Hobbyists, school workshops and small makers want to engrave wood and plastic and to mill circuit boards at home, from files on their own computer. They need a desktop CNC engraving machine: three driven axes and a turning cutter. It is sold as a kit at the cheap end of the market. The owner bolts it together with hand tools, keeps it on a shared bench, and pays for and fits any spare parts himself, so a worn or broken part should come off without scrapping its neighbours.

It runs indoors for a few hours at a time, in wood and glass-fibre dust. It takes cutters with a 3.175 mm shank, a stock 24 V, 6 A mains adapter that stands apart, and a USB lead. The owner's clamps use M5 screws.

We expect to sell 3,000 a year. The maker has a general machine shop, sheet-metal work, printing and an assembly line, and regular suppliers of castings, forgings, mouldings, extrusions, springs, coatings, electronics and standard parts.

| Need | Target or limit |
|---|---|
| Cutting travel | 160 x 100 mm, and 45 mm up and down |
| Workpiece | up to 30 mm thick and 2 kg |
| Cutting force | 20 N in any direction |
| Feed | 16 mm/s across the work, 10 mm/s up and down |
| Cutter speed | 7,000 rpm |
| Repeatability, not cutting | 0.1 mm |
| Bench space, with motors and cables | 330 wide, 310 deep, 320 mm high |
| Mass without adapter | 5 kg |

**Design reasoning**

**What 20 N at the cutter does**

The cut is light, but its levers are long. The cutter stands 108 mm ahead of the middle of the gantry's uprights. With 11 N of carriage and spindle, a 20 N downward pull tilts the gantry with at most (20 + 11) x 108 = 3.3 N m. On the table, 2 kg of work and the cut make 40 N, which may act at one end.

**Which part moves**

| Choice | Taken | Alternative | Why the alternative loses |
|---|---|---|---|
| Front-to-back axis | fixed gantry, moving table | moving gantry | its feet, 240 mm apart, need a second screw and motor, or a yoke under the table |
| Drive | Tr8 x 4 screw | belt, 40 mm a turn | 129 N mm / 6.4 mm = 20 N: no margin; a full step is 0.2 mm, against 0.02 |
| X and Y guides | 10 mm rods | 8 mm rods | 2.4 times the bending |
| Screw to motor | rigid sleeve, nuts free sideways | beam coupling, fixed nuts | the coupling carries the thrust, and a beam would spring along the axis |

The sizes follow from travel. Across, 160 of travel, a 58 mm carriage and 4 mm at each end give 226 between rod supports and a 260 mm frame. Front to back, a 100 mm table, 100 of travel and 3 mm at each end give 206 between supports and a 240 mm deep frame. The carriage is 99 high: 45 of travel, a 34 mm slide and two 10 mm flanges.

The table's top is 80 above the bench and the carriage's underside 115.5, so 30 mm work passes with 5.5 to spare.

**A frame that bolts together**

Base and gantry are 20 x 20 slotted aluminium profile, joined by ten cast brackets. The screws can stand anywhere along a slot, so the owner can square the frame and the profiles need no drilling. At the gantry's feet a bracket's screw has an 18 mm lever. Two diagonal braces reach 79 mm, which cuts the force at the screw from 183 to 42 N. The table is the same kind of profile, five slots wide, and takes M5 clamps.

**Rods and what they give away**

A 10 mm rod over 226 mm, with its ends free to turn, bends 226³ / (48 x 205,000 x 491) = 0.0024 mm a newton. A 20 N push at the table's surface acts 85 mm below the X screw. It loads the lower rod with 35 N and the upper with 15 N the other way, as they are 68 apart. The cutter then moves 0.17 mm; fully clamped ends would make it 0.04. The truth lies between. With 8 mm rods the first figure would be 0.42.

The Z rods are 8 mm, as only 79 mm stands free between the flanges. The slide has two 17 mm bushings end to end on each. Their 0.01 mm of play lets a cutter 72 mm below the slide's middle rock by 0.01 / 17 x 72 = 0.04 mm either way. A longer slide would rock less, but each millimetre adds to the carriage's height.

**Screws, nuts and motors**

All three axes use the same motor, coupling, nuts and spring, so one set of spares serves.

- **Torque available:** a NEMA 17 motor of 0.22 N m, microstepped at 1.1 of its 1.33 A, gives 0.22 x 1.1 / 1.33 / √2 = 0.129 N m.
- **Torque needed:** with greased threads (friction 0.1) and sprung nuts, a 20 N cut takes about 0.043 N m, and 70 N of thrust 0.094.
- **Speed:** 16 mm/s is 240 rpm.

Each screw runs in two brass nuts, which a spring pushes apart with about 30 N, so a 20 N cut finds no backlash. A rigid coupling holds the screw in the motor's line. A nut pressed into its block would fight that line and bind, so each nut has 0.4 mm of side play all round and is kept from turning by its flats. A push above the spring's 30 N moves the block 0.3 mm before the second nut's flange meets its floor.

The motor's bearings take the thrust. It isn't shown that they bear 20 N, and 25 on Z: the supplier must state the shaft's axial load and play, or the screws need thrust bearings. The Y screw's far end runs in a small bearing; the X screw's left end is free, and the Z screw hangs. Unpowered, the sprung nuts drag with about 22 N mm, against 3 from the slide's 5 N, so Z stays up.

**Spindle and electrics**

A bought 775 motor idles at 7,000 rpm. Its 0.056 N m gives 35 N at the edge of a 3.175 mm cutter. It stands on a ledge in the slide, in a slit clamp closed by one M4 screw. A spring washer follows the plastic's warmth and creep.

One board behind the gantry carries the processor, USB, three plug-in drivers and the spindle's switch. The spindle's brief peak of 5 A and 0.6 A for the motors stay under the adapter's 6 A. The Z lead and the spindle pair loop over the top beam, tied at the gantry and again on the carriage. Travel is too short to need a cable chain.

**Guard and stop button**

A bare cutter can cut a hand or throw a broken tip. Three sheets of 3 mm clear polycarbonate therefore stand round the front and sides of the table. They reach 128 above the bench, 18 above the thickest work and nearly 13 above the tip at its highest. The front sheet is bent back into a roof, which lies on the side sheets and ends 8.5 ahead of the slide. To load work, the owner slackens its two screws and lifts it off.

The kit has a boxed, latching stop button for 8 A at 24 V DC, which plugs in between the adapter's lead and the board. It stands apart, as the adapter does, within the owner's reach. It cuts the supply of spindle and motors; the spindle then runs down unbraked, and Z stays up. Once the button is released, the firmware must wait for a new start; this has still to be proved with the computer sending.

**How each piece is made at 3,000 machines a year**

| Piece | Material | Process, and what it asks of the shape |
|---|---|---|
| Rails, members, uprights, table | 6063-T6 | extruded, sawn, tumbled, anodised; square ends only |
| Corner brackets (10), rod supports (8) | A380 | die-cast; drafted, cored; bracket holes drilled, support bores reamed |
| Braces, bushing blocks, nut seat, pillow block, carriage, slide | ABS | moulded; cored to thin walls with 0.6 to 1° of draft |
| Rods | hardened shaft steel, h6 | cut and chamfered |
| Lead nuts | brass C360 | turned; flats milled in time with the thread |
| Springs | spring steel | coiled |
| Couplings, chuck | 6061-T6, brass C360 | turned and tapped |
| Motor plates | DC01 steel | laser-cut, nickel-plated |
| Guards (3) | polycarbonate | routed from sheet; the front one bent cold, with a 3 mm inner radius |
| Controller | FR4 | two-layer board, soldered |

The six mouldings make ten pieces a machine, 30,000 a year, which pays for tools where printing would take hours for each set. Seats for bushings, bearing and Z rods are bored or reamed after moulding, as they need 0.08 mm of interference.

Motors, screws, bushings, bearing, stop button, slot nuts and fasteners are bought.

**Assembly and repair**

1. Slide the slot nuts into the profiles and bolt up the base.
2. Thread the bushing blocks on the Y rods before screwing them to the table, so that the rods line them up.
3. Fit the Y drive. Tighten the nut seat last, where the screw has put it.
4. Add gantry and braces, then the carriage with its Z drive, then the X drive.
5. Fit spindle, board and leads, then the side guards and the front guard.

Motors come off once their own screws and their coupling's are loose, and a bushing block once its rod is drawn out too. The nuts come out once their lead screw is wound back and, on the table's axis, the nut seat is unscrewed. Pressed-in bushings, bearing and Z rods can be knocked out from behind; whether hand tools can seat new ones firmly in the same ABS must be tried.

**Against the brief**

| Target | Verdict |
|---|---|
| Travel 160 x 100 x 45 | met across and front to back; Z has exactly 45 between its stops, so moulding tolerance can cost some, and the flanges must stand that much further apart; the area lies 2 mm to the rear of the table's, and with the kit's cutter 35 of the 45 mm are above the table |
| Work 30 mm, 2 kg | met: the cutter's tip rises 35 above the table; 40 N at the table's end bends a Y rod by about 0.1 mm at most |
| 20 N cut | torque met, with under 40% of it used; that the motors' bearings take the thrust is still to be shown, and stiffness to be tested, as the X rods alone may give 0.17 mm |
| Feed 16 and 10 mm/s | to be tested at speed |
| 7,000 rpm | met at idle, by the motor's rating; the cut slows it, as 7,000 rpm alone takes 0.032 x 733 = 23.5 of the 24 V: the drop must be measured, or a faster winding chosen |
| Repeatability 0.1 mm | to be tested; the slide's rocking takes up most of it |
| 330 x 310 x 320 | met over motors and guards, without the stop button, which stands apart: 307 x 287 x 263; the loose cable loop stands about 290 high, to be tested over the whole travel; the USB and supply plugs, not in the model yet, must fit in too |
| 5 kg | estimated 4.9 without the stop button, of which the guards and their screws are 0.4; to be weighed, but missed with the button and the covers that are still missing, for which under 0.1 is left: 3 mm sheet over the 108 x 202 beside the slide weighs 0.08, before the other covers and the button, so other parts must get lighter |
| 24 V, 6 A | met at rated load, 2.7 A; the spindle's peak, 5.6 A without the board's own current, and a jam, in which the board stops the spindle at 5.2 A, to be tested |
| Cheap | not costed |

Trade-offs taken for price:

- There are no limit switches. An overrun stalls the motor against the rod supports or, on Z, the carriage's flanges.
- The guarding is not complete. Beside the slide, 108 mm between the roof and the X rods are open from above, where the cutter can still cut a hand, and a broken tip can fly out behind. A hand can also reach in from behind, through the 43 mm between the table and the lower beam, and at each side above the brace, through the 50 mm between side sheet and upright. The machine must get covers at all these places before release, within the bench space and the 5 kg. How the one beside the slide moves with the carriage and clears the cable loops has still to be worked out, and the model has none of them.
- With the kit's cutter seated against the shaft, Z can drive its tip 9.7 mm below the table's top, so the job file must set the depth.
- Only the bushings' end lips keep dust out. Screws, nuts and board are bare to it, and nothing draws glass-fibre dust away from the user: shields and suction must be worked out before release.
- The ABS clamp's hold on a warm spindle needs a long test.

design.py (build123d, millimetres) builds the pieces and their assembly, and ends with product, the parts list, where each made piece names the folder of its shop programs. Part 1 of 3:

FILE: design.py
"""CNC1610 desktop engraver. +x is the machine's front, +y its right, z up; the machine's X axis runs along y, its Y axis along x."""
import math
from collections import namedtuple
from functools import cache

from build123d import *


# Frame of 20 series T-slot profile, slot 6
MODULE = 20
HALF = MODULE / 2
SLOT_W, SLOT_LIP, SLOT_ROOM, SLOT_DEPTH = 6.2, 1.8, 11, 6.1
SLOT_MOUTH, SLOT_MOUTH_DEPTH = 7.2, 0.4
PROFILE_WEB, PROFILE_R, PROFILE_BORE = 1.5, 1.5, 5
RAIL_L, MEMBER_L, UPRIGHT_L = 240, 220, 200
BEAM_PITCH = 77
TABLE_L, TABLE_CELLS = 170, 5
TABLE_W = TABLE_CELLS * MODULE
RAIL_Y = MEMBER_L / 2 + HALF
MEMBER_X = RAIL_L / 2 - HALF
GANTRY_FACE = -MEMBER_X + HALF
TOP = MODULE + UPRIGHT_L

# Fasteners
M5_HOLE, M5_RECESS, M4_HOLE, M4_RECESS, M3_HOLE, M3_RECESS = 5.5, 9.5, 4.3, 7.5, 3.4, 7.4
M5_SEAT = 4  # plastic left under a sunk head
WASHER_D, WASHER_BORE, WASHER_T = 10, 5.3, 1
Washer = namedtuple("Washer", "bore d t")
M3_WASHER, M4_WASHER = Washer(3.2, 7, 0.5), Washer(4.3, 8, 0.5)  # ISO 7089 and ISO 7092
M4_SPRING_WASHER = Washer(4.1, 7.6, 0.9)  # DIN 127, 1.9 high when free; drawn pressed flat and without its split
LOCK_D, LOCK_T = 9, 0.6  # ribbed safety washer S5, drawn flat and smooth
SLOT_NUT_L, SLOT_NUT_W, SLOT_NUT_NECK, SLOT_NUT_TOP, SLOT_NUT_FOOT = 10, 9.8, 5.8, 0.3, 5.4
SLOT_NUT_BALL_D, SLOT_NUT_BALL_AT = 2, 3.8  # its sprung ball presses on the slot's floor, so that it stays where it is put
M4_NUT_AF, M4_NUT_H = 7, 3.2
SET_SCREW_L, SHORT_SET_SCREW_L = 4, 3  # on the motor's shaft, and flush in the 3 mm wall round the lead screw
LEAD_IN = 0.5
PRESS = 0.08  # interference of bushings, bearing and Z rods in their plastic seats

# Mouldings are cored out from the sides that face away
WALL, THIN_WALL, RIB, CORE_R, SLIM_CORE_R, FLOOR_R = 2.5, 2.2, 2, 2, 1.2, 1.2
DRAFT, DEEP_DRAFT = 1, 0.6
SEAT_STOCK = 0.1  # a side, at the mouth of a seat that is cored with draft and then bored

# Corner bracket 2028, drawn as it lies in its die: corner down, legs at 45 degrees
BRACKET_LEG, BRACKET_W, BRACKET_TIP, BRACKET_T, BRACKET_HOLE = 28, 20, 6, 4, 18
BRACKET_ROOM, BRACKET_DRAFT, BRACKET_CORE_DRAFT = 14, 1.5, 3
BRACKET_TAB_L, BRACKET_TAB_W, BRACKET_TAB_H = 2.6, 6, 2.3  # locates it in the profile's slot
BRACKET_PARTING = BRACKET_LEG / math.sqrt(2)

# Truss brace
BRACE_LEG, BRACE_FOOT, BRACE_TOE, BRACE_W, BRACE_HOLE, BRACE_RECESS = 88, 20, 8, 18, 79, 10
TRUSS_PITCH, TRUSS_BASE, TRUSS_H, TRUSS_FIRST, TRUSS_BAYS, TRUSS_END = 18, 14.5, 13, -39, 5, 71
SOLE_PINS, SOLE_PIN_PITCH, SOLE_PIN_D, SOLE_PIN_L = (74, 85), 12, 2.4, 6  # each foot is cored from its sole, round the screw
TRUSS_R = 0.8  # the core pins have no sharp corner

# Rod support SK10, and the pillow block on the same foot
AXIS_H, FOOT_L, FOOT_W, FOOT_T, FOOT_HOLES = 20, 42, 14, 6, 32
TOWER_W, TOWER_H, TOWER_SLIT, TOWER_R = 18, 32.8, 1.2, 1
TOWER_POCKET, TOWER_POCKET_DEPTH, CAST_CORE_DRAFT = (12, 8), 11.5, 4  # cored from the sole
ROD_CORE_D = 9.6  # the cored hole at its mouths, before it is reamed
PINCH_H, PINCH_SEAT, PINCH_L = 8, 4.8, 12
PILLOW_W, PILLOW_BORE, PILLOW_WINDOW_W, PILLOW_SILL = 22.4, 9, 16, 4.5
PILLOW_FOOT_L, PILLOW_RECESS, PILLOW_SEAT = 44, 9, 3
BEARING_BORE, BEARING_D, BEARING_W, BEARING_INNER = 8, 16, 5, 10.6  # ball bearing 688

# Guides
ROD_D, X_ROD_L, Y_ROD_L, X_ROD_PITCH, Y_ROD_PITCH = 10, 260, 240, 68, 120
Y_ROD_FRONT = MEMBER_X + FOOT_W / 2 + LEAD_IN
Z_ROD_D, Z_ROD_PITCH = 8, 38
Z_ROD_L, Z_ROD_FLOOR = 95, 3.5  # it stands on a floor in the bottom flange, and ends in the top plate
Z_ROD_CHAMFER, REAMER_SHORT = 1, 0.6  # its chamfer clears what the reamer leaves above that floor
Bush = namedtuple("Bush", "bore d length span groove_w groove_d")
Y_BUSH, X_BUSH = Bush(ROD_D, 19, 29, 22, 1.3, 18), Bush(ROD_D, 19, 55, 44, 1.3, 18)  # ball bushings LM10UU and LM10LUU
Z_BUSH = Bush(Z_ROD_D, 15, 17, 11.5, 1.1, 14.3)  # ball bushing LM8SUU
ROD_FIT, BUSH_PLAY = "h6", 0.01  # rods and ball circles are both 0 to 0.009 under size, so this is the most play
BUSH_STOP_D = 17.5
X_BUSH_SUNK = 1.5

# Blocks under the table
TABLE_H = 20
BLOCK_L, BLOCK_FLANGE_W, BLOCK_FLANGE_T, BLOCK_R, BLOCK_NECK, BLOCK_HOLES = 31, 50, 7.5, 13, 28, 38
SEAT_L, SEAT_W, SEAT_DROP, SEAT_FLANGE_W, SEAT_HOLES, SEAT_EYE_D = 34, 23.5, 1.5, 44, 33, 12
SEAT_ROOM_W = 15

# Lead screws Tr8 x 4 (P2), two starts, right hand
SCREW_D, LEAD, STARTS, FLANK = 8, 4, 2, 15
PITCH = LEAD / STARTS
SCREW_ROOT_D, NUT_MINOR_D, NUT_MAJOR_D, BACKLASH = 5.5, 6, 8.4, 0.1
X_SCREW_L, Y_SCREW_L, Z_SCREW_L = 230, 218, 90
NUT_D, NUT_BODY_L, NUT_FLANGE_D, NUT_FLANGE_T, NUT_FLATS, NUT_HOLES, NUT_HOLE_D = 10.2, 7.5, 22, 3.5, 10.5, 16, 3.2
NUT_MOUTH_D = 8.6
NUT_PLAY = 0.8  # across body and flange: both nuts shift sideways with the screw, which its rigid coupling holds in the motor's line
NUT_SUNK, X_NUT_SUNK = 4, 14  # depth of the face that the seated nut bears on
X_NUT_SPAN, Y_NUT_SPAN, Z_NUT_SPAN = 34, 22, 20  # from there to the floating nut, in whole pitches
NUT_LIFT = 0.2  # the floating nut stands so far off its key's floor, which takes any thrust beyond the spring's
NUT_FLOAT = PITCH / 2  # its room ahead, in the nut seat
SPRING_D, SPRING_WIRE, SPRING_COILS, SPRING_FREE, SPRING_FITTED, SPRING_BORE = 13.4, 1.4, 3, 16, 12, 14  # let go, it leaves the nut in its key
COUPLING_D, COUPLING_L, COUPLING_GAP, COUPLING_SCREW_END = 14, 25, 3.5, 6
NUT_BOSS_L, NUT_BOSS_W, NUT_TOWER_D, NUT_RELIEF_W, NUT_WAY_D = 18, 15, 18.6, 7, 10.6  # the moulded housings of the seated nut and the spring
COUPLING_RECESS_D, Z_COUPLING_RECESS = 16, 6  # the coupling dips in, and is 2 mm clear when the axis meets its stop

# Stepper NEMA 17 and its plate
MOTOR_W, MOTOR_L, MOTOR_FRONT, MOTOR_REAR, MOTOR_CAP_CORNER, MOTOR_CORE_CORNER = 42.3, 34, 7.5, 9, 4, 6
MOTOR_HOLES, PILOT_D, PILOT_H, SHAFT_D, SHAFT_FLAT = 31, 22, 2, 5, 2
SHAFT_L = COUPLING_GAP + COUPLING_L / 2  # the motor is ordered with this short shaft
MOTOR_TIE_SUNK, MOTOR_TIE_L, MOTOR_END_BORE = 2.4, 25, 9
ROTOR_D, AIR_GAP, STATOR_POLES, STATOR_YOKE_D, MOTOR_BEARING_W = 22, 0.15, 8, 35, 5
MOTOR_LEDGE_T, MOTOR_LEDGE_H, MOTOR_BOARD_T = 2, 4.5, 1.2
PLATE_W, PLATE_L, PLATE_T, PLATE_R = 42, 60, 3, 1
PLATE_REACH = AXIS_H + HALF
PILLAR_AF, PILLAR_L, PILLAR_STUD, PILLAR_THREAD_L, PILLAR_SUNK = 5, 15, 4, 8, 0.5
PILLAR_SCREW_L = 10

# Carriage, about the X screw
CARRIAGE_W, CARRIAGE_H, CARRIAGE_BACK, CARRIAGE_WALL, FLANGE_T = 58, 99, 12.5, 14.5, 10
TOP_FLANGE_L, BOTTOM_FLANGE_L, Z_AHEAD = 55, 42, 34
POCKET_L, POCKET_W, POCKET_DEPTH = 29, 13.5, 4
COUPLING_WAY_D, Z_SCREW_WAY_D = 20, 9
TOP_PLATE_T, TOP_LIP_T, ROD_FINS, ROD_FIN_T = 3.9, 1.3, 12, 3.3  # the top flange is a plate with a skirt, and two fins that flank the Z rods
CELL_SPLIT, SEAT_RIB_W = 21, 2.4  # the back is three cells, in which ribs hold the X bushings
TIE_AT, TIE_PLAY = {"Z": (-5, -21), "spindle": (-5, 21)}, 0.4  # each moving lead is tied to a bridge in the carriage's top

# Slide, about the Z screw
SLIDE_W, SLIDE_H, SLIDE_BACK, SPINDLE_AHEAD, SLIDE_NOSE, SLIDE_FACET = 58, 34, 13, 44, 26.5, 16
CLAMP_SLIT, CLAMP_SCREW_Y, CLAMP_SEAT, CLAMP_NUT, CLAMP_SCREW_L = 1.5, 25.3, 10, 10, 25
CLAMP_RECESS, CLAMP_NUT_SLOT = M4_WASHER.d + 0.4, M4_NUT_AF + 0.1
SLIDE_WEB, NOSE_SOLID = 13, 60  # the web between the bushings' tubes, and the angle from the front up to which the ring is solid
SLIDE_PINS = ((-9.1, 25.1, 3), (-8.7, 9.8, 3.8), (66.7, 11.4, 2.8))  # core pins in the thick corners: x, y, diameter
CLAMP_BAND, CLAMP_POCKETS = 13, ((-15, -3), (3, 14))  # the clamp's wall is cored from the right, above and below its screw: from, to ahead of the slit
SPINDLE_LEDGE_D, SPINDLE_LEDGE_H = 42.6, 1.5  # the motor's flux ring stands on this ledge

# Spindle motor 775
CAN_D, CAN_L, CAN_WALL, RING_D, RING_L, RING_START = 42, 66.7, 1.2, 44.5, 33.5, 7
BOSS_D, BOSS_H, NOSE_HOLES, SPINDLE_SHAFT_L, SPINDLE_OVERALL = 17.4, 4.7, 28.8, 17, 98
REAR_BOSS_D, REAR_BOSS_H, BRUSH_CAP_H, NOSE_R = 15, 4, 5, 3
STAKES, STAKE_W, STAKE_H = 4, 4.5, 1.2
VENT_W, VENT_H, VENT_Z, VENT_TURN = 18, 8, 48, 19
BLADE_W, BLADE_T, BLADE_H, BLADE_R = 4.8, 0.5, 9, 17.5
ARMATURE_D, MAGNET_L, FAN_D, COMMUTATOR_D = 28, 32, 36, 10

# Chuck and cutter of the kit, which lie by the machine until a job is set up
CHUCK_D, CHUCK_L, CHUCK_SHAFT_IN, CHUCK_BORE, CHUCK_SCREW_END, CHUCK_SCREW_L = 12, 22, 12, 3.2, 5, 3
CUTTER_D, CUTTER_L, CUTTER_POINT_L, CUTTER_TIP = 3.175, 28, 8.5, 0.2

# Controller: places are (to the right, down) from its top left corner, seen from behind
BOARD_W, BOARD_H, BOARD_T, BOARD_EDGE_Y = 91, BEAM_PITCH + MODULE, 1.6, 111
BOARD_SCREWS = [(u, v) for u in (6, BOARD_W - 6) for v in (HALF, HALF + BEAM_PITCH)]
BOARD_EYES, BOARD_EYE_D = [(u, v) for u in (3.3, BOARD_W - 3.3) for v in (24, BOARD_H - 24)], 3.2
SPACER_H = 4
DRIVER_AT = {axis: (43.5 + 17 * k, 39.5) for k, axis in enumerate("XYZ")}
SOCKET_AT = {axis: (u, 24) for axis, (u, v) in DRIVER_AT.items()}
SPINDLE_SOCKET_AT, LASER_SOCKET_AT = (20, 24.5), (30.5, 24)
DRIVER_W, DRIVER_L, DRIVER_ROWS, STRIP_H, PIN_PITCH = 15.2, 20.3, 12.7, 8.5, 2.54
CHIP_AT, CHIP_W, CHIP_H = (-1.5, 0.5), 5, 0.9
SINK_AT, SINK_W, SINK_H, SINK_BASE, SINK_FINS, SINK_FIN_T = (-0.5, 0.5), 9, 5, 1.2, 5, 0.8  # stick-on heat sink, clear of the driver's pins
Socket = namedtuple("Socket", "w d h pitch")
PH6, XH4, XH3, VH2 = Socket(16, 5, 6.5, 2), Socket(12.4, 5.8, 7, 2.5), Socket(9.9, 5.8, 7, 2.5), Socket(8, 8.5, 10, 3.96)  # JST series
SOCKET_WALL, SOCKET_FLOOR, PLUG_PROUD = 0.8, 1.5, 2
CONTACT_GRIP, PIN_W = 0.04, 0.64  # interference of plugs, pins and blades
RECEPTACLE_L, RECEPTACLE_ON, RECEPTACLE_W, RECEPTACLE_T, RECEPTACLE_D = 11, 6.5, 5.6, 1.9, 2.8  # 4.8 mm blade receptacle
SLEEVE_WALL, SLEEVE_SKIRT, SLEEVE_NECK = 0.7, 1.5, 3  # its soft insulating sleeve
STEPPER_WIRE_D, STEPPER_WIRE_PITCH, SPINDLE_WIRE_D, SPINDLE_WIRE_PITCH = 1.3, 1.5, 2, 2.4
Lead = namedtuple("Lead", "wire_d width")
STEPPER_LEAD, SPINDLE_LEAD = Lead(STEPPER_WIRE_D, 3 * STEPPER_WIRE_PITCH + STEPPER_WIRE_D + 0.1), Lead(SPINDLE_WIRE_D, SPINDLE_WIRE_PITCH + SPINDLE_WIRE_D + 0.1)
TIED = {"Z": STEPPER_LEAD, "spindle": SPINDLE_LEAD}
CLIP_W, CLIP_SCREW, CLIP_H, TIE_W, TIE_T = 10, 10, 7, 3.6, 1  # screw-down tie mount with its cable tie

# Guards of clear sheet: two stand on the rails' outer sides, and the front one has a roof that lies on them
GUARD_T, GUARD_R, GUARD_FOOT, GUARD_TOP = 3, 3, 3, 128
SIDE_GUARD_L, SIDE_GUARD_HOLES = 170, 120
FRONT_GUARD_W, FRONT_GUARD_HOLES, ROOF_L = 2 * (RAIL_Y + HALF + GUARD_T), 180, 90

X_TRAVEL, Y_TRAVEL = 160, 100
Z_TRAVEL = CARRIAGE_H - 2 * FLANGE_T - SLIDE_H
CARRIAGE_Y, TABLE_X, SLIDE_DROP = 3, 2, 7
Y_AXIS_Z = MODULE + AXIS_H
X_AXIS_X, X_AXIS_Z = GANTRY_FACE + AXIS_H, TOP - FOOT_L / 2 - X_ROD_PITCH / 2
Z_AXIS_X = X_AXIS_X + Z_AHEAD
SLIDE_Z = X_AXIS_Z + CARRIAGE_H / 2 - FLANGE_T - SLIDE_DROP - SLIDE_H
TABLE_Z = Y_AXIS_Z + TABLE_H
SPINDLE_X, SPINDLE_Z = Z_AXIS_X + SPINDLE_AHEAD, SLIDE_Z + SPINDLE_LEDGE_H - RING_START

UP = (Align.CENTER, Align.CENTER, Align.MIN)
DOWN = (Align.CENTER, Align.CENTER, Align.MAX)
X, Y, Z = Vector(1, 0, 0), Vector(0, 1, 0), Vector(0, 0, 1)
SIDES = (-1, 1)


def frame(origin, z_dir, x_dir):
    return Plane(origin=origin, x_dir=x_dir, z_dir=z_dir).location


def lead_in(d, size=LEAD_IN):
    """A chamfer on the mouth of a hole at each current location, whose z points out of the piece."""
    Cone(d / 2 - size, d / 2 + size, 2 * size, align=DOWN, mode=Mode.SUBTRACT)


def seat(d, depth, mouth=LEAD_IN):
    """A bore with its lead-in at each current location, whose z points out of the piece."""
    Cylinder(d / 2, depth, align=DOWN, mode=Mode.SUBTRACT)
    lead_in(d, mouth)


def lean(height, angle=DRAFT):
    """How far a drafted wall of this height leans."""
    return height * math.tan(math.radians(angle))


def cored(outline, depth, angle=DRAFT, floor_r=0.0, way=-Z):
    """The room of a core that reaches in from an outline, with its draft and its rounded floor edges; a negative angle gives a boss or rib."""
    with BuildPart() as room:
        extrude(outline, amount=depth, dir=way)
        draft(room.faces() - facing(room, way, -way), Plane(outline.center(), z_dir=-way), -angle)
        if floor_r:
            fillet(room.edges().group_by(Axis((0, 0, 0), way))[-1], floor_r)
    return room.part


def pocket(width, length, depth, angle=DRAFT):
    with BuildSketch() as outline:
        RectangleRounded(width, length, CORE_R + lean(depth, angle))
    return cored(outline.sketch, depth, angle, FLOOR_R)


def taper(d, depth, angle=DRAFT, mode=Mode.SUBTRACT):
    """A cored hole, d across at its floor, at each current location, whose z points out of the piece."""
    Cone(d / 2, d / 2 + lean(depth, angle), depth, align=DOWN, mode=mode)


def cored_seat(d, depth):
    """A seat as it is moulded, with stock for boring it to d."""
    taper(d - 2 * SEAT_STOCK - 2 * lean(depth, DEEP_DRAFT), depth, DEEP_DRAFT)
    lead_in(d)


def patch(xs, ys, mode=Mode.ADD):
    """A rectangle between two values each of x and y."""
    with Locations((sum(xs) / 2, sum(ys) / 2)):
        Rectangle(abs(xs[1] - xs[0]), abs(ys[1] - ys[0]), mode=mode)


def facing(part, *ways):
    """The flat faces of a part that look one of these ways."""
    return [f for f in part.faces().filter_by(GeomType.PLANE) if any(f.normal_at().dot(way) > 0.9999 for way in ways)]


# ---------------------------------------------------------------- frame

@cache
def profile_section(cells):
    """T-slot section of so many 20 mm cells along x, with a void between neighbours."""
    web = PROFILE_WEB / math.sqrt(2)
    core, lip = HALF - SLOT_DEPTH, HALF - SLOT_LIP
    flank = [(SLOT_MOUTH / 2, HALF), (SLOT_MOUTH / 2, HALF - SLOT_MOUTH_DEPTH), (SLOT_W / 2, HALF - SLOT_MOUTH_DEPTH), (SLOT_W / 2, lip),
             (SLOT_ROOM / 2, lip), (SLOT_ROOM / 2, SLOT_ROOM / 2 + web), (core - web, core)]
    slot = flank[::-1] + [(-x, y) for x, y in flank]
    neck = HALF - SLOT_ROOM / 2 - PROFILE_WEB
    quarter = [(SLOT_DEPTH, core - web), (neck, HALF - neck - web), (neck, lip)]
    upper = quarter + [(-x, y) for x, y in quarter[::-1]]
    centres = [MODULE * (k - (cells - 1) / 2) for k in range(cells)]
    with BuildSketch() as section:
        RectangleRounded(cells * MODULE, MODULE, PROFILE_R)
        with Locations(*[Pos(x, 0) * Rot(0, 0, a) for x in centres for a in (0, 180)], Pos(centres[0], 0) * Rot(0, 0, 90), Pos(centres[-1], 0) * Rot(0, 0, -90)):
            Polygon(*slot, align=None, mode=Mode.SUBTRACT)
        with Locations(*[(x, 0) for x in centres]):
            Circle(PROFILE_BORE / 2, mode=Mode.SUBTRACT)
        for x in centres[1:]:
            with Locations((x - HALF, 0)):
                Polygon(*upper, *[(-u, -v) for u, v in upper], align=None, mode=Mode.SUBTRACT)
    return section.sketch


def profile(length, cells=1):
    with BuildPart() as bar:
        extrude(profile_section(cells), amount=length / 2, both=True)
    return bar.part


def make_side_rail():
    return profile(RAIL_L)


def make_cross_member():
    return profile(MEMBER_L)


def make_upright():
    return profile(UPRIGHT_L)


def make_table():
    return profile(TABLE_L, TABLE_CELLS)


def in_die(u, v):
    """A point u along one leg of the bracket and v along the other, as (x, z) in its die."""
    return (u - v) / math.sqrt(2), (u + v) / math.sqrt(2)


def bracket_blank():
    """The bracket's outside: its sides lean in from the parting, and each leg has a tab."""
    leg, tip, slope = BRACKET_LEG, BRACKET_TIP, math.tan(math.radians(BRACKET_DRAFT))
    with BuildPart() as blank:
        with BuildSketch(Plane.XZ):
            Polygon(*[in_die(u, v) for u, v in ((0, 0), (leg, 0), (leg, tip), (leg - tip, tip), (tip, leg - tip), (tip, leg), (0, leg))], align=None)
        extrude(amount=BRACKET_W, both=True)
        side = [(BRACKET_W / 2 - abs(dz) * slope, BRACKET_PARTING + dz) for dz in (-leg, 0, leg)]
        with BuildSketch(Plane.YZ):
            Polygon(*side, *[(-y, z) for y, z in side[::-1]], align=None)
        extrude(amount=leg, both=True, mode=Mode.INTERSECT)
        with BuildSketch(Plane.XY.offset(BRACKET_PARTING - 0.2)):
            with GridLocations(2 * (BRACKET_PARTING - 0.3) - BRACKET_TAB_L, 0, 2, 1):
                Rectangle(BRACKET_TAB_L, BRACKET_TAB_W)
        extrude(amount=-BRACKET_TAB_H, taper=BRACKET_CORE_DRAFT)
    return blank.part


def bracket_casting():
    floor, far, slope = BRACKET_T, 1.5 * BRACKET_LEG, math.tan(math.radians(BRACKET_CORE_DRAFT))
    with BuildPart() as room:
        with BuildSketch(Plane.XZ):
            Polygon(*[in_die(u, v) for u, v in ((floor, floor), (far, floor), (floor, far))], align=None)
        extrude(amount=BRACKET_W, both=True)
        side = [(BRACKET_ROOM / 2 + (z - BRACKET_PARTING / 2) * slope, z) for z in (0, far)]
        with BuildSketch(Plane.YZ):
            Polygon(*side, *[(-y, z) for y, z in side[::-1]], align=None)
        extrude(amount=far, both=True, mode=Mode.INTERSECT)
        fillet(room.edges().sort_by(Axis.Z)[:5], 1)
    with BuildPart() as casting:
        add(bracket_blank())
        add(room.part, mode=Mode.SUBTRACT)
    return casting.part


# The screw holes are drilled square to the legs, so that each washer bears all round
BRACKET_HOLES = [frame((x, 0, z), (x, 0, -z), Y) for x, z in (in_die(BRACKET_HOLE, 0), in_die(0, BRACKET_HOLE))]


def make_corner_bracket():
    with BuildPart() as bracket:
        add(bracket_casting())
        with Locations(*BRACKET_HOLES):
            Hole(M5_HOLE / 2, BRACKET_T + 1)
    return bracket.part


BRACE_HEEL = BRACE_LEG - BRACE_FOOT
BRACE_SEATS = [frame((BRACE_HOLE, M5_SEAT, 0), Y, X), frame((M5_SEAT, BRACE_HOLE, 0), X, Y)]


def brace_blank():
    """The brace's outside, with draft toward +z on all but its two feet."""
    with BuildPart() as blank:
        with BuildSketch():
            Polygon((BRACE_HEEL, 0), (BRACE_LEG, 0), (BRACE_LEG, BRACE_TOE), (BRACE_TOE, BRACE_LEG), (0, BRACE_LEG), (0, BRACE_HEEL), align=None)
        extrude(amount=BRACE_W / 2, both=True)
        draft(facing(blank, X, Y, (X + Y).normalized(), -(X + Y).normalized()), Plane.XY.offset(-BRACE_W / 2), DEEP_DRAFT)
    return blank.part


def make_brace():
    """x runs along the rail and y up the upright."""
    middle = (BRACE_HEEL + BRACE_LEG + BRACE_TOE) / 4
    along = Pos(middle, middle) * Rot(0, 0, -45)
    with BuildSketch() as windows:
        with Locations(*[along * Pos(TRUSS_FIRST + k * TRUSS_PITCH / 2, 0) * Rot(0, 0, 180 * (k + 1)) for k in range(-1, 2 * TRUSS_BAYS)]):
            Polygon((-TRUSS_BASE / 2, -TRUSS_H / 2), (TRUSS_BASE / 2, -TRUSS_H / 2), (0, TRUSS_H / 2), align=None)
        Rectangle(TRUSS_END, TRUSS_END, align=Align.MIN, mode=Mode.INTERSECT)
        fillet(windows.vertices(), TRUSS_R)
    with BuildPart() as brace:
        add(brace_blank())
        with Locations((0, 0, -BRACE_W / 2)):
            add([cored(window, BRACE_W, DEEP_DRAFT, way=Z) for window in windows.faces()], mode=Mode.SUBTRACT)
        with Locations(*BRACE_SEATS):
            taper(M5_HOLE, M5_SEAT)
            with Locations((0, 0, BRACE_FOOT)):
                taper(BRACE_RECESS, BRACE_FOOT, DEEP_DRAFT)
        with Locations(*[frame(at * leg, -up, Z) for leg, up in ((X, Y), (Y, X)) for at in SOLE_PINS]):
            with GridLocations(SOLE_PIN_PITCH, 0, 2, 1):
                taper(SOLE_PIN_D, SOLE_PIN_L)
    return brace.part


# ---------------------------------------------------------------- guides

def support_casting():
    """SK10 about its rod, as it leaves the die: the foot lies toward -y."""
    sole, shoulder, top = -AXIS_H, FOOT_T - AXIS_H, TOWER_H - AXIS_H
    side = [(FOOT_L / 2, sole), (FOOT_L / 2 - lean(FOOT_T, 2 * DRAFT), shoulder), (TOWER_W / 2 - lean(shoulder), shoulder), (TOWER_W / 2 - lean(top), top)]
    with BuildPart() as casting:
        with BuildSketch() as section:
            Polygon(*side, *[(-x, y) for x, y in side[::-1]], align=None)
            fillet(section.vertices().filter_by(lambda v: v.Y > sole + 1), TOWER_R)
        extrude(amount=FOOT_W / 2, both=True)
        with Locations(frame((0, sole, 0), -Y, X)):
            add(pocket(*TOWER_POCKET, TOWER_POCKET_DEPTH, CAST_CORE_DRAFT), mode=Mode.SUBTRACT)
        with Locations(*[frame((s * FOOT_HOLES / 2, shoulder, 0), Y, X) for s in SIDES]):
            Cone(M5_HOLE / 2 + lean(FOOT_T, CAST_CORE_DRAFT), M5_HOLE / 2, FOOT_T, align=DOWN, mode=Mode.SUBTRACT)
        with Locations(*[frame((0, 0, s * FOOT_W / 2), s * Z, X) for s in SIDES]):
            Cone(ROD_CORE_D / 2 - lean(FOOT_W / 2, CAST_CORE_DRAFT), ROD_CORE_D / 2, FOOT_W / 2, align=DOWN, mode=Mode.SUBTRACT)
            lead_in(ROD_D - 1, 0.8)
    return casting.part


def make_rod_support():
    with BuildPart() as support:
        add(support_casting())
        Hole(ROD_D / 2)
        with Locations(frame((TOWER_W / 2, PINCH_H, 0), X, Y)):
            CounterBoreHole(M4_HOLE / 2, M4_RECESS / 2, TOWER_W / 2 - PINCH_SEAT, TOWER_W / 2)
            Hole(2, TOWER_W)  # M4
        Box(TOWER_SLIT, TOWER_H, FOOT_W, align=(Align.CENTER, Align.MIN, Align.CENTER), mode=Mode.SUBTRACT)
    return support.part


def rod(d, length, end=LEAD_IN):
    with BuildPart() as shaft:
        Cylinder(d / 2, length)
        chamfer(shaft.edges().filter_by(GeomType.CIRCLE), end)
    return shaft.part


def make_x_rod():
    return rod(ROD_D, X_ROD_L)


def make_y_rod():
    return rod(ROD_D, Y_ROD_L)


def make_z_rod():
    return rod(Z_ROD_D, Z_ROD_L, Z_ROD_CHAMFER)


def ball_bushing(bush):
    """Sleeve with its two clip grooves and sunk end seals; the ball tracks are drawn as the bore"""
    with BuildPart() as bushing:
        Cylinder(bush.d / 2, bush.length, align=UP)
        chamfer(bushing.edges().filter_by(GeomType.CIRCLE), 0.4)
        Hole((bush.bore + BUSH_PLAY) / 2)
        with Locations(frame((0, 0, 0), -Z, X), frame((0, 0, bush.length), Z, X)):
            Cylinder(bush.d / 2 - 1.5, 0.8, align=DOWN, mode=Mode.SUBTRACT)
        with BuildSketch(Plane.XZ):
            with Locations(*[(bush.d / 2, (bush.length + s * (bush.span - bush.groove_w)) / 2) for s in SIDES]):
                Rectangle(bush.d - bush.groove_d, bush.groove_w)
        revolve(axis=Axis.Z, mode=Mode.SUBTRACT)
    return bushing.part


def block_blank():
    """The bushing block's outside, with draft away from the table."""
    with BuildPart() as blank:
        with BuildSketch():
            Circle(BLOCK_R)
            Polygon((-BLOCK_R, 0), (BLOCK_R, 0), (BLOCK_NECK / 2, TABLE_H - BLOCK_FLANGE_T), (-BLOCK_NECK / 2, TABLE_H - BLOCK_FLANGE_T), align=None)
            with Locations((0, TABLE_H)):
                Rectangle(BLOCK_FLANGE_W, BLOCK_FLANGE_T, align=(Align.CENTER, Align.MAX))
        extrude(amount=BLOCK_L)
        draft(facing(blank, X, -X, Z), Plane.XZ.offset(-TABLE_H), DRAFT)
    return blank.part


def block_cores():
    """Two bays beside a rib, from the table's side down to the flange's plate and the bushing's tube"""
    plate, side, boss = TABLE_H - BLOCK_FLANGE_T + WALL, BLOCK_FLANGE_W / 2 - THIN_WALL, M5_RECESS / 2 + RIB
    rib, neck = HALF + boss - RIB / 2, BLOCK_HOLES / 2 - M5_HOLE / 2 - WALL
    with BuildSketch(Plane.XZ.offset(-TABLE_H)) as bays:
        patch((-neck, neck), (WALL, rib - RIB / 2))
        patch((-side, side), (rib + RIB / 2, BLOCK_L - WALL))
        fillet(bays.vertices(), CORE_R)
    with BuildPart() as cores:
        with BuildSketch() as section:
            patch((-BLOCK_FLANGE_W, BLOCK_FLANGE_W), (plate, TABLE_H + HALF))
            Polygon((WALL - BLOCK_R, 0), (BLOCK_R - WALL, 0), (BLOCK_NECK / 2 - WALL, plate), (WALL - BLOCK_NECK / 2, plate), align=None)
            Circle(Y_BUSH.d / 2 + WALL, mode=Mode.SUBTRACT)
            fillet(section.vertices().filter_by(lambda v: abs(v.X) < BLOCK_R), SLIM_CORE_R)
        extrude(amount=BLOCK_L)
        add(Part([cored(bay, TABLE_H, way=-Y).solid() for bay in bays.sketch.faces()]), mode=Mode.INTERSECT)
    return cores.part


BLOCK_MOUTH = frame((0, 0, 0), -Z, X)


def block_moulding():
    with BuildPart() as block:
        add(block_blank())
        add(block_cores(), mode=Mode.SUBTRACT)
        Hole(BUSH_STOP_D / 2)
        with Locations(BLOCK_MOUTH):
            cored_seat(Y_BUSH.d - PRESS, Y_BUSH.length)
        with Locations(*[frame((s * BLOCK_HOLES / 2, TABLE_H - BLOCK_FLANGE_T, HALF), -Y, X) for s in SIDES]):
            taper(M5_RECESS, BLOCK_FLANGE_T - M5_SEAT)
            taper(M5_HOLE, BLOCK_FLANGE_T)
    return block.part


def make_bushing_block():
    """About its rod, from its outer end at z = 0; the table lies on +y."""
    with BuildPart() as block:
        add(block_moulding())
        with Locations(BLOCK_MOUTH):
            Hole((Y_BUSH.d - PRESS) / 2, Y_BUSH.length)
    return block.part


def pillow_blank():
    """The pillow block's outside, with draft away from its sole."""
    side = [(PILLOW_FOOT_L / 2, -AXIS_H), (PILLOW_FOOT_L / 2 - lean(FOOT_T), FOOT_T - AXIS_H), (PILLOW_W / 2 + lean(AXIS_H - FOOT_T, DEEP_DRAFT), FOOT_T - AXIS_H), (PILLOW_W / 2, 0)]
    with BuildPart() as blank:
        with BuildSketch():
            Polygon(*side, *[(-x, y) for x, y in side[::-1]], align=None)
            Circle(PILLOW_W / 2)
        extrude(amount=FOOT_W / 2, both=True)
    return blank.part


PILLOW_BACK = frame((0, 0, -FOOT_W / 2), -Z, X)


def pillow_moulding():
    with BuildSketch() as window:
        Rectangle(PILLOW_WINDOW_W, AXIS_H - PILLOW_SILL, align=(Align.CENTER, Align.MAX))
        Circle(PILLOW_W / 2, mode=Mode.SUBTRACT)
        fillet(window.vertices(), TRUSS_R)
    with BuildPart() as pillow:
        add(pillow_blank())
        with Locations((0, 0, FOOT_W / 2)):
            add(cored(window.sketch, FOOT_W, DEEP_DRAFT), mode=Mode.SUBTRACT)
        Hole(PILLOW_BORE / 2)
        with Locations(PILLOW_BACK):
            cored_seat(BEARING_D - PRESS, BEARING_W)
            taper(BEARING_D - 2, FOOT_W - WALL)  # the shoulder touches the outer ring only
        with Locations(*[frame((s * FOOT_HOLES / 2, FOOT_T - AXIS_H, 0), Y, X) for s in SIDES]):
            CounterBoreHole(M5_HOLE / 2, PILLOW_RECESS / 2, FOOT_T - PILLOW_SEAT, FOOT_T)
    return pillow.part


def make_pillow_block():
    """About the Y screw; the bearing goes in from -z, and the foot lies toward -y."""
    with BuildPart() as pillow:
        add(pillow_moulding())
        with Locations(PILLOW_BACK):
            Hole((BEARING_D - PRESS) / 2, BEARING_W)
    return pillow.part


def ring(bore, d, height):
    with BuildPart() as tube:
        Cylinder(d / 2, height, align=UP)
        Hole(bore / 2)
    return tube.part


# ---------------------------------------------------------------- screw drives

def groove_width(r, pitch_width, way):
    """Width of a trapezoidal groove at radius r; way is 1 if it opens outward."""
    return pitch_width + 2 * way * (r - (SCREW_D - PITCH / 2) / 2) * math.tan(math.radians(FLANK))


@cache
def thread_groove(inner, outer, pitch_width, way):
    """One turn of a groove between two radii."""
    with BuildPart() as groove:
        with BuildLine() as path:
            Helix(LEAD, LEAD, SCREW_D / 2)
        with BuildSketch(Plane.XZ):
            Polygon(*[(r, s * groove_width(r, pitch_width, way) / 2) for r, s in ((inner, -1), (outer, -1), (outer, 1), (inner, 1))], align=None)
        sweep(path=path.line, is_frenet=True)
    return groove.part


def turns(first, length):
    """Places for the groove's turns of both starts over a length; on +x a groove lies at z = first."""
    return [Pos(0, 0, first + k * PITCH + LEAD / 8) * Rot(0, 0, 45) for k in range(-4, math.ceil(length / PITCH) + 1)]


@cache
def screw_skins():
    """The faces of a lead screw's first end, of one lead, and of its last end."""
    end = LEAD - 1
    length = 2 * end + LEAD
    with BuildPart() as stub:
        add(rod(SCREW_D, length).moved(Pos(0, 0, length / 2)))
        with Locations(*turns(PITCH / 2, length)):
            add(thread_groove(SCREW_ROOT_D / 2, SCREW_D / 2 + 0.2, PITCH / 2, 1), mode=Mode.SUBTRACT)
    cuts = [stub.part & Pos(0, 0, z) * Box(2 * SCREW_D, 2 * SCREW_D, h, align=UP) for z, h in ((0, end), (end, LEAD), (end + LEAD, end))]
    return length, [[f for f in cut.faces() if not (f.geom_type == GeomType.PLANE and 1 < f.center().Z < length - 1)] for cut in cuts]


def lead_screw(length):
    """From z = 0 up; on +x a ridge lies at z = 0."""
    stub, (first, turn, last) = screw_skins()
    more = length - stub
    with BuildPart() as screw:
        add(Solid(Shell([*first, *[f.moved(Pos(0, 0, z)) for z in range(0, more + 1, LEAD) for f in turn], *[f.moved(Pos(0, 0, more)) for f in last]])), clean=False)
    return screw.part


@cache
def flange_outline(play=0.0):
    with BuildSketch() as outline:
        Circle((NUT_FLANGE_D + play) / 2)
        Rectangle(2 * NUT_FLANGE_D, NUT_FLATS + play, mode=Mode.INTERSECT)
    return outline.sketch


def make_lead_nut():
    """The flange bears at z = 0, and the body points to +z. The flats are timed to the thread, so that any two nuts stand whole pitches apart."""
    with BuildPart() as nut:
        Cylinder(NUT_D / 2, NUT_BODY_L, align=UP)
        chamfer(nut.edges().sort_by(Axis.Z)[-1], 0.3)
        extrude(flange_outline(), amount=-NUT_FLANGE_T)
        Hole(NUT_MINOR_D / 2)
        with Locations(frame((0, 0, NUT_BODY_L), Z, X), frame((0, 0, -NUT_FLANGE_T), -Z, X)):
            lead_in(NUT_MINOR_D + 1, (NUT_MOUTH_D - NUT_MINOR_D - 1) / 2)
        with GridLocations(NUT_HOLES, 0, 2, 1):
            Hole(NUT_HOLE_D / 2)
        with Locations(*turns(0, NUT_BODY_L)):
            add(thread_groove(NUT_MINOR_D / 2 - 0.2, NUT_MAJOR_D / 2, PITCH / 2 + BACKLASH, -1), mode=Mode.SUBTRACT)
    return nut.part


def floating_nut_pocket(depth):
    """The rooms of a floating nut and its spring, under a face at z = 0, with the nut's flange so deep. The nut is held down on the key's floor to thread it"""
    floor = depth + SPRING_FITTED
    with BuildSketch() as relief:
        add(flange_outline(NUT_PLAY))
        Rectangle(2 * NUT_FLANGE_D, NUT_RELIEF_W, mode=Mode.INTERSECT)
    with BuildPart() as rooms:
        with Locations((0, 0, -depth - NUT_LIFT)):
            add(cored(flange_outline(NUT_PLAY), depth + NUT_LIFT, -DEEP_DRAFT, way=Z))
        with Locations((0, 0, -floor)):
            add(cored(relief.sketch.scale(0.9), SPRING_FITTED, -DRAFT, way=Z))
        taper(SPRING_BORE, floor, DEEP_DRAFT, Mode.ADD)
    return rooms.part


def nut_tower(length):
    """The outline of the housing round those rooms, with the flange's length along x."""
    with BuildSketch() as outline:
        RectangleRounded(length, NUT_FLATS + NUT_PLAY + 2 * THIN_WALL, WALL)
        Circle(NUT_TOWER_D / 2)
    return outline.sketch


def seated_nut_pocket(depth, length):
    """The slot that keys a seated nut, under a face at z = 0, with the flange's length along x, and the bore of this length that clears its body.
    The spring holds the flange on the slot's floor, where it is free to shift sideways"""
    with BuildPart() as rooms:
        with Locations((0, 0, -depth)):
            add(cored(flange_outline(NUT_PLAY), depth, -DRAFT, way=Z))
            taper(NUT_D + NUT_PLAY, length, DEEP_DRAFT, Mode.ADD)
    return rooms.part


def nut_boss():
    """The outline of the boss round that pocket; its sides are the cheeks that hold the nut's flats."""
    with BuildSketch() as outline:
        RectangleRounded(NUT_BOSS_L, NUT_BOSS_W, SLIM_CORE_R)
    return outline.sketch


SEAT_FLOOR = NUT_SUNK + Y_NUT_SPAN - SPRING_FITTED
SEAT_FRONT = NUT_SUNK + Y_NUT_SPAN + NUT_FLANGE_T + NUT_FLOAT


def nut_seat_room():
    """Spring and floating nut go in from the table's side; the slot's cheeks key the nut"""
    flange, key, low = NUT_SUNK + Y_NUT_SPAN, NUT_FLATS + NUT_PLAY, (NUT_FLANGE_D + NUT_PLAY) / 2
    with BuildPart() as room:
        for width, zs, floor, r in ((SEAT_ROOM_W, (SEAT_FLOOR, flange + NUT_FLOAT), -SEAT_ROOM_W / 2 - SEAT_DROP / 2, SEAT_ROOM_W / 2 - 1),
                                    (SEAT_ROOM_W, (flange, SEAT_FRONT), low, SLIM_CORE_R), (key, (flange - NUT_LIFT + lean(TABLE_H - low, DEEP_DRAFT), SEAT_FRONT), -low, CORE_R)):
            spread = lean(TABLE_H, DEEP_DRAFT)  # the sizes hold at the screw
            with BuildSketch(Plane.XZ.offset(-TABLE_H), mode=Mode.PRIVATE) as mouth:
                patch((-width / 2 - spread, width / 2 + spread), (zs[0] - spread, zs[1] + spread))
            blade = cored(mouth.sketch, TABLE_H - floor, DEEP_DRAFT, way=-Y).solid()
            add(blade.fillet(r, blade.edges().group_by(Axis.Y)[0].filter_by(Axis.Z)))
    return room.part


def make_nut_seat():
    """About the Y screw, from the seated nut's end at z = 0; the table lies on +y. Its front wall keeps the floating nut in."""
    neck = TABLE_H - M5_SEAT
    side = [(SEAT_W / 2, -SEAT_DROP), (SEAT_W / 2 + lean(neck + SEAT_DROP, DEEP_DRAFT), neck), (SEAT_FLANGE_W / 2, neck), (SEAT_FLANGE_W / 2 + lean(M5_SEAT), TABLE_H)]
    with BuildSketch() as hollow:  # cored from behind, round the seated nut's boss
        with Locations((0, -SEAT_DROP)):
            Circle(SEAT_W / 2 - THIN_WALL)
            Rectangle(SEAT_W - 2 * THIN_WALL, TABLE_H + SEAT_DROP - WALL, align=(Align.CENTER, Align.MIN))
        add(nut_boss(), rotation=90, mode=Mode.SUBTRACT)
        fillet(hollow.vertices().filter_by(lambda v: v.Y > neck), CORE_R)
        fillet(hollow.vertices().filter_by(lambda v: v.Y < -NUT_BOSS_L / 3 and abs(v.X) > NUT_BOSS_W / 3), SLIM_CORE_R / 2)
    with BuildPart() as block:
        with BuildSketch():
            Polygon(*side, *[(-x, y) for x, y in side[::-1]], align=None)
            with Locations((0, -SEAT_DROP)):
                Circle(SEAT_W / 2)
        extrude(amount=SEAT_L)
        add(nut_seat_room(), mode=Mode.SUBTRACT)
        add([cored(bay, SEAT_FLOOR - WALL, way=Z) for bay in hollow.faces()], mode=Mode.SUBTRACT)
        with Locations(frame((0, 0, 0), -Z, Y)):
            add(seated_nut_pocket(NUT_SUNK, SEAT_FLOOR - NUT_SUNK), mode=Mode.SUBTRACT)
        with Locations((0, 0, SEAT_L)):
            taper(SEAT_EYE_D, SEAT_L - SEAT_FRONT + 0.1)
        with Locations(*[frame((s * SEAT_HOLES / 2, TABLE_H, SEAT_L / 2), Y, X) for s in SIDES]):
            taper(M5_HOLE, M5_SEAT)
    return block.part


def make_spring():
    """It presses the floating nut with 30 N, half as much again as the cut; drawn as the tube that it fills"""
    return ring(SPRING_D - 2 * SPRING_WIRE, SPRING_D, SPRING_FITTED)


COUPLING_HOLES = [(z, a) for z in (COUPLING_SCREW_END, COUPLING_L - COUPLING_SCREW_END) for a in (0, 90)]
SET_SCREW_HOLES = {"Set screw": COUPLING_HOLES[:2], "Short set screw": COUPLING_HOLES[2:]}
CHUCK_HOLES = [(z, a) for z in (CHUCK_SCREW_END, CHUCK_L - CHUCK_SCREW_END) for a in (0, 180)]


def radial(r, z, angle):
    """A place at radius r whose z points away from the axis."""
    return Rot(0, 0, angle) * frame((r, 0, z), X, Y)


def sleeve(d, length, small, large, large_depth, holes, thread):
    """A sleeve with its large bore at the top, and tapped holes for set screws."""
    with BuildPart() as body:
        Cylinder(d / 2, length, align=UP)
        chamfer(body.edges().filter_by(GeomType.CIRCLE), LEAD_IN)
        Hole(small / 2)
        with Locations((0, 0, length)):
            Hole(large / 2, large_depth)
            lead_in(large, 0.3)
        with Locations(frame((0, 0, 0), -Z, X)):
            lead_in(small, 0.3)
        with Locations(*[radial(d / 2, z, a) for z, a in holes]):
            Hole(thread / 2, d / 2)
    return body.part


def make_coupling():
    return sleeve(COUPLING_D, COUPLING_L, SHAFT_D, SCREW_D, COUPLING_L / 2, COUPLING_HOLES, 4)


def make_chuck():
    return sleeve(CHUCK_D, CHUCK_L, CHUCK_BORE, SHAFT_D, CHUCK_SHAFT_IN, CHUCK_HOLES, 3)


def make_cutter():
    """Half-round V engraving bit, 20 degrees."""
    with BuildPart() as cutter:
        Cylinder(CUTTER_D / 2, CUTTER_L - CUTTER_POINT_L, align=UP)
        with Locations((0, 0, CUTTER_L - CUTTER_POINT_L)):
            Cone(CUTTER_D / 2, CUTTER_TIP / 2, CUTTER_POINT_L, align=UP)
        with Locations((0, 0, CUTTER_L)):
            Box(CUTTER_D, CUTTER_D, CUTTER_POINT_L + 2, align=(Align.CENTER, Align.MIN, Align.MAX), mode=Mode.SUBTRACT)
    return cutter.part


MOTOR_CORNERS = [(sx * MOTOR_HOLES / 2, sy * MOTOR_HOLES / 2) for sx in SIDES for sy in SIDES]
PLATE_HOLES = [(s * MOTOR_HOLES / 2, -PLATE_REACH) for s in SIDES]
PLATE_PILOT_D = PILOT_D + 0.3


def make_motor_plate():
    """NEMA 17 face about the origin; the tail toward -y is screwed to the frame."""
    with BuildPart() as plate:
        with BuildSketch():
            with Locations((0, PLATE_W / 2)):
                RectangleRounded(PLATE_W, PLATE_L, PLATE_R, align=(Align.CENTER, Align.MAX))
            Circle(PLATE_PILOT_D / 2, mode=Mode.SUBTRACT)
            with Locations(*MOTOR_CORNERS):
                Circle(M3_HOLE / 2, mode=Mode.SUBTRACT)
            with Locations(*PLATE_HOLES):
                Circle(M5_HOLE / 2, mode=Mode.SUBTRACT)
        extrude(amount=PLATE_T)
    return plate.part

def make_pillar():
    """M3 male-female pillar; the stud points to -z."""
    with BuildPart() as pillar:
        with BuildSketch():
            RegularPolygon(PILLAR_AF / 2, 6, major_radius=False)
        extrude(amount=PILLAR_L)
        Cylinder(1.5, PILLAR_STUD, align=DOWN)
        chamfer(pillar.edges().sort_by(Axis.Z)[0], 0.3)
        with Locations((0, 0, PILLAR_L)):
            Hole(1.5, PILLAR_THREAD_L)
    return pillar.part


# ---------------------------------------------------------------- carriage and slide

def tie_place(name):
    """On the carriage's top, in the carriage's coordinates; the lead runs along its y, toward the front."""
    return frame((*TIE_AT[name], CARRIAGE_H / 2), Z, -Y)


def deepened(y):
    """How far a wall of the carriage's cores has leant in at y."""
    return lean(CARRIAGE_W / 2 - y, DEEP_DRAFT)


def tie_loop(name):
    """A cable tie round a lead and the bridge under it."""
    lead = TIED[name]
    bridge = WALL + deepened(TIE_AT[name][1] - lead.width / 2)
    height = bridge + lead.wire_d + 0.1
    with BuildPart() as loop:
        with BuildSketch(Plane.XZ):
            with Locations((0, height / 2 - bridge)):
                RectangleRounded(lead.width + 2 * TIE_T, height + 2 * TIE_T, TIE_T)
                Rectangle(lead.width, height, mode=Mode.SUBTRACT)
        extrude(amount=TIE_W / 2, both=True)
    return loop.part


CARRIAGE_RIGHT = Plane.XZ.offset(-CARRIAGE_W / 2)
X_SEATS = [frame((0, CARRIAGE_W / 2, s * X_ROD_PITCH / 2), Y, Z) for s in SIDES]
X_NUT_SEAT = frame((0, CARRIAGE_W / 2 - X_NUT_SUNK, 0), Y, Z)
X_SPRING_FLOOR = X_NUT_SUNK + X_NUT_SPAN - SPRING_FITTED
Z_ROD_FOOT = Z_ROD_FLOOR - CARRIAGE_H / 2
Z_RODS = [(Z_AHEAD, s * Z_ROD_PITCH / 2) for s in SIDES]


def carriage_mouth():
    """The room between the flanges, which is narrowest at the left."""
    spread = deepened(-CARRIAGE_W / 2)
    inner = CARRIAGE_H / 2 - FLANGE_T + spread
    with BuildSketch(CARRIAGE_RIGHT) as mouth:
        patch((CARRIAGE_WALL - spread, 2 * TOP_FLANGE_L), (-inner, inner))
    return cored(mouth.sketch, CARRIAGE_W, DEEP_DRAFT, way=-Y)


def carriage_cores():
    """What is cored from the right: three cells with their ribs and the nuts' housings, and three channels under the top plate"""
    top, wall, deep = CARRIAGE_H / 2, CARRIAGE_WALL - deepened(-CARRIAGE_W / 2), CARRIAGE_W - WALL
    across, crest, fin = (THIN_WALL - CARRIAGE_BACK, wall - RIB), (X_BUSH.d - PRESS) / 2 - SEAT_STOCK, ROD_FINS / 2
    with BuildSketch(CARRIAGE_RIGHT) as cells:
        patch(across, (WALL - top, top - WALL))
        with GridLocations(0, 2 * CELL_SPLIT, 1, 2):
            Rectangle(CARRIAGE_W, RIB, mode=Mode.SUBTRACT)
        fillet(cells.vertices(), CORE_R + lean(deep, DEEP_DRAFT))
    with BuildSketch(CARRIAGE_RIGHT) as ribs:
        with GridLocations(0, X_ROD_PITCH, 1, 2):
            with PolarLocations(crest, 4):
                Rectangle(2 * RIB, SEAT_RIB_W, align=(Align.MIN, Align.CENTER))
    with BuildSketch(CARRIAGE_RIGHT.offset(X_SPRING_FLOOR - WALL)) as tower:
        add(nut_tower(NUT_FLANGE_D + NUT_PLAY + 2 * THIN_WALL), rotation=90)
        patch((-CARRIAGE_BACK, 0), (-NUT_RELIEF_W / 2, NUT_RELIEF_W / 2))
    with BuildSketch(CARRIAGE_RIGHT.offset(X_NUT_SUNK - NUT_FLANGE_T)) as boss:
        add(nut_boss(), rotation=90)
        Rectangle(CARRIAGE_W, RIB)
    with BuildSketch(CARRIAGE_RIGHT) as channels:
        for xs in ((wall, Z_AHEAD - fin), (Z_AHEAD - fin + ROD_FIN_T, Z_AHEAD + fin - ROD_FIN_T), (Z_AHEAD + fin, TOP_FLANGE_L - TOP_LIP_T)):
            patch(xs, (top - 2 * FLANGE_T, top - TOP_PLATE_T))
    lower, middle, upper = cells.sketch.faces().sort_by(Axis.Z)
    with BuildPart() as cores:
        add([cored(cell, depth, DEEP_DRAFT, FLOOR_R, -Y) for cell, depth in ((lower, deep), (middle, CARRIAGE_W - POCKET_DEPTH - RIB), (upper, deep))])
        for standing_in in (*ribs.sketch.faces(), tower.sketch, boss.sketch):
            add(cored(standing_in, CARRIAGE_W, -DEEP_DRAFT, way=-Y), mode=Mode.SUBTRACT)
        add([cored(channel, deep, DEEP_DRAFT, way=-Y) for channel in channels.sketch.faces()])
    return cores.part


def carriage_left_pocket():
    """The oval pocket, with the floating nut's rooms behind it."""
    left = frame((0, -CARRIAGE_W / 2, 0), -Y, Z)
    with BuildSketch(Plane(left)) as oval:
        SlotOverall(POCKET_L, POCKET_W)
    with BuildPart() as rooms:
        add(cored(oval.sketch, POCKET_DEPTH, way=Y))
        with Locations(left):
            add(floating_nut_pocket(CARRIAGE_W - X_NUT_SUNK - X_NUT_SPAN))
            taper(NUT_WAY_D, CARRIAGE_W - X_NUT_SUNK - NUT_BODY_L - 1, DEEP_DRAFT, Mode.ADD)
    return rooms.part


@cache
def carriage_shell():
    """The carriage with all that runs along the X screw."""
    top, side = CARRIAGE_H / 2, CARRIAGE_W / 2
    front = [(BOTTOM_FLANGE_L, -top), (BOTTOM_FLANGE_L + lean(top), 0), (TOP_FLANGE_L + lean(top - FLANGE_T), 0), (TOP_FLANGE_L - lean(FLANGE_T), top)]
    with BuildPart() as shell:
        with BuildSketch(CARRIAGE_RIGHT):
            Polygon((-CARRIAGE_BACK, -top), *front, (-CARRIAGE_BACK, top), align=None)
        extrude(amount=CARRIAGE_W)
        draft(facing(shell, -X), CARRIAGE_RIGHT, DEEP_DRAFT)
        add([carriage_mouth(), carriage_cores(), carriage_left_pocket()], mode=Mode.SUBTRACT)
        # X bushings go in from the right, up to a lip
        with Locations(*X_SEATS):
            lead_in(X_BUSH.d - PRESS)
        with Locations(*[frame((0, -side, s * X_ROD_PITCH / 2), -Y, Z) for s in SIDES]):
            seat(BUSH_STOP_D, WALL)
        with Locations(X_NUT_SEAT * Pos(0, 0, NUT_FLANGE_T)):
            add(seated_nut_pocket(NUT_FLANGE_T, NUT_BODY_L + 1), mode=Mode.SUBTRACT)
    return shell.part


def carriage_top_pins():
    """The holes from above. One stepped pin cores both seats of a Z rod, with stock for the reamer."""
    top, seat_r, lower = CARRIAGE_H / 2, (Z_ROD_D - PRESS) / 2, FLANGE_T - Z_ROD_FLOOR
    shank_r = seat_r - SEAT_STOCK - lean(FLANGE_T, DEEP_DRAFT)
    with BuildPart() as pins:
        with Locations(*[(x, y, top) for x, y in Z_RODS]):
            Cone(seat_r - LEAD_IN, seat_r + LEAD_IN, 2 * LEAD_IN, align=DOWN)
            taper(2 * shank_r, FLANGE_T, DEEP_DRAFT, Mode.ADD)
            Cylinder(shank_r, CARRIAGE_H - FLANGE_T, align=DOWN)
        with Locations(*[(x, y, Z_ROD_FOOT) for x, y in Z_RODS]):
            Cone(shank_r - lean(lower, DEEP_DRAFT), shank_r, lower, align=UP)
        with Locations((Z_AHEAD, 0, top)):
            taper(COUPLING_WAY_D, FLANGE_T, mode=Mode.ADD)
            with Locations(*MOTOR_CORNERS):  # a washer lies on each side of the plate, under pillar and head
                Cylinder(M3_RECESS / 2, PILLAR_SUNK + M3_WASHER.t, align=DOWN)
                taper(M3_HOLE, TOP_PLATE_T + 1, mode=Mode.ADD)
        for name, lead in TIED.items():
            with Locations(tie_place(name)):
                with GridLocations(lead.width + TIE_T + TIE_PLAY, 0, 2, 1):
                    Box(TIE_T + TIE_PLAY, TIE_W + 2 * TIE_PLAY, WALL + 1, align=DOWN)
    return pins.part


def carriage_moulding():
    top, side, deep = CARRIAGE_H / 2, CARRIAGE_W / 2, FLANGE_T - WALL - deepened(-CARRIAGE_W / 2)
    with BuildSketch(Plane.XY.offset(-top)) as bays:  # the bottom flange is cored from below, round the rods' bosses
        patch((CARRIAGE_WALL, BOTTOM_FLANGE_L - THIN_WALL), (THIN_WALL - side, side - THIN_WALL))
        with GridLocations(0, Z_SCREW_WAY_D + 4 * RIB, 1, 2):
            Rectangle(2 * TOP_FLANGE_L, RIB, mode=Mode.SUBTRACT)
        fillet(bays.vertices(), CORE_R)
    with BuildSketch(Plane.XY.offset(-top)) as bosses:
        with Locations(*Z_RODS):
            Circle(Z_ROD_D / 2 + RIB)
            Rectangle(BOTTOM_FLANGE_L - Z_AHEAD - 1, 2 * WALL, align=(Align.MIN, Align.CENTER))
    with BuildPart() as carriage:
        add(carriage_shell())
        add([cored(bay, deep, floor_r=FLOOR_R, way=Z) for bay in bays.sketch.faces()], mode=Mode.SUBTRACT)
        add([cored(boss, deep + 1, -DRAFT, way=Z) for boss in bosses.sketch.faces()])
        add(carriage_top_pins(), mode=Mode.SUBTRACT)
        with Locations(*[frame((x, y, -top), -Z, X) for x, y in Z_RODS]):
            taper(Z_ROD_D / 2, Z_ROD_FLOOR)  # to knock a rod out
        with Locations(frame((Z_AHEAD, 0, -top), -Z, X)):
            Hole(Z_SCREW_WAY_D / 2, FLANGE_T)
            with Locations(*[(x, y) for x, y in MOTOR_CORNERS if x < 0]):
                Hole(M3_RECESS / 2, FLANGE_T)  # the driver's way to the rear pillar screws
    return carriage.part


def make_carriage():
    """About the middle of the X screw, in the machine's directions."""
    with BuildPart() as carriage:
        add(carriage_moulding())
        with Locations(*X_SEATS):
            Hole((X_BUSH.d - PRESS) / 2, X_BUSH_SUNK + X_BUSH.length)
        # Z rods are pressed in from the top, and stand on the floors of their lower seats
        with Locations(*[(x, y, CARRIAGE_H / 2) for x, y in Z_RODS]):
            Hole((Z_ROD_D - PRESS) / 2, CARRIAGE_H - Z_ROD_FLOOR - REAMER_SHORT)
    return carriage.part


Z_SEATS = [(0, s * Z_ROD_PITCH / 2) for s in SIDES]
Z_SPRING_FLOOR = NUT_SUNK + Z_NUT_SPAN - SPRING_FITTED
CLAMP_HEAD = frame((SPINDLE_AHEAD + CLAMP_SEAT, CLAMP_SCREW_Y, SLIDE_H / 2), X, Y)


def slide_plan(inset=0.0):
    with BuildSketch() as plan:
        patch((-SLIDE_BACK, SPINDLE_AHEAD + SLIDE_NOSE), (-SLIDE_W / 2, SLIDE_W / 2))
        chamfer(plan.vertices().group_by(Axis.X)[-1], SLIDE_FACET)
        if inset:
            offset(amount=-inset, kind=Kind.INTERSECTION)
    return plan.sketch
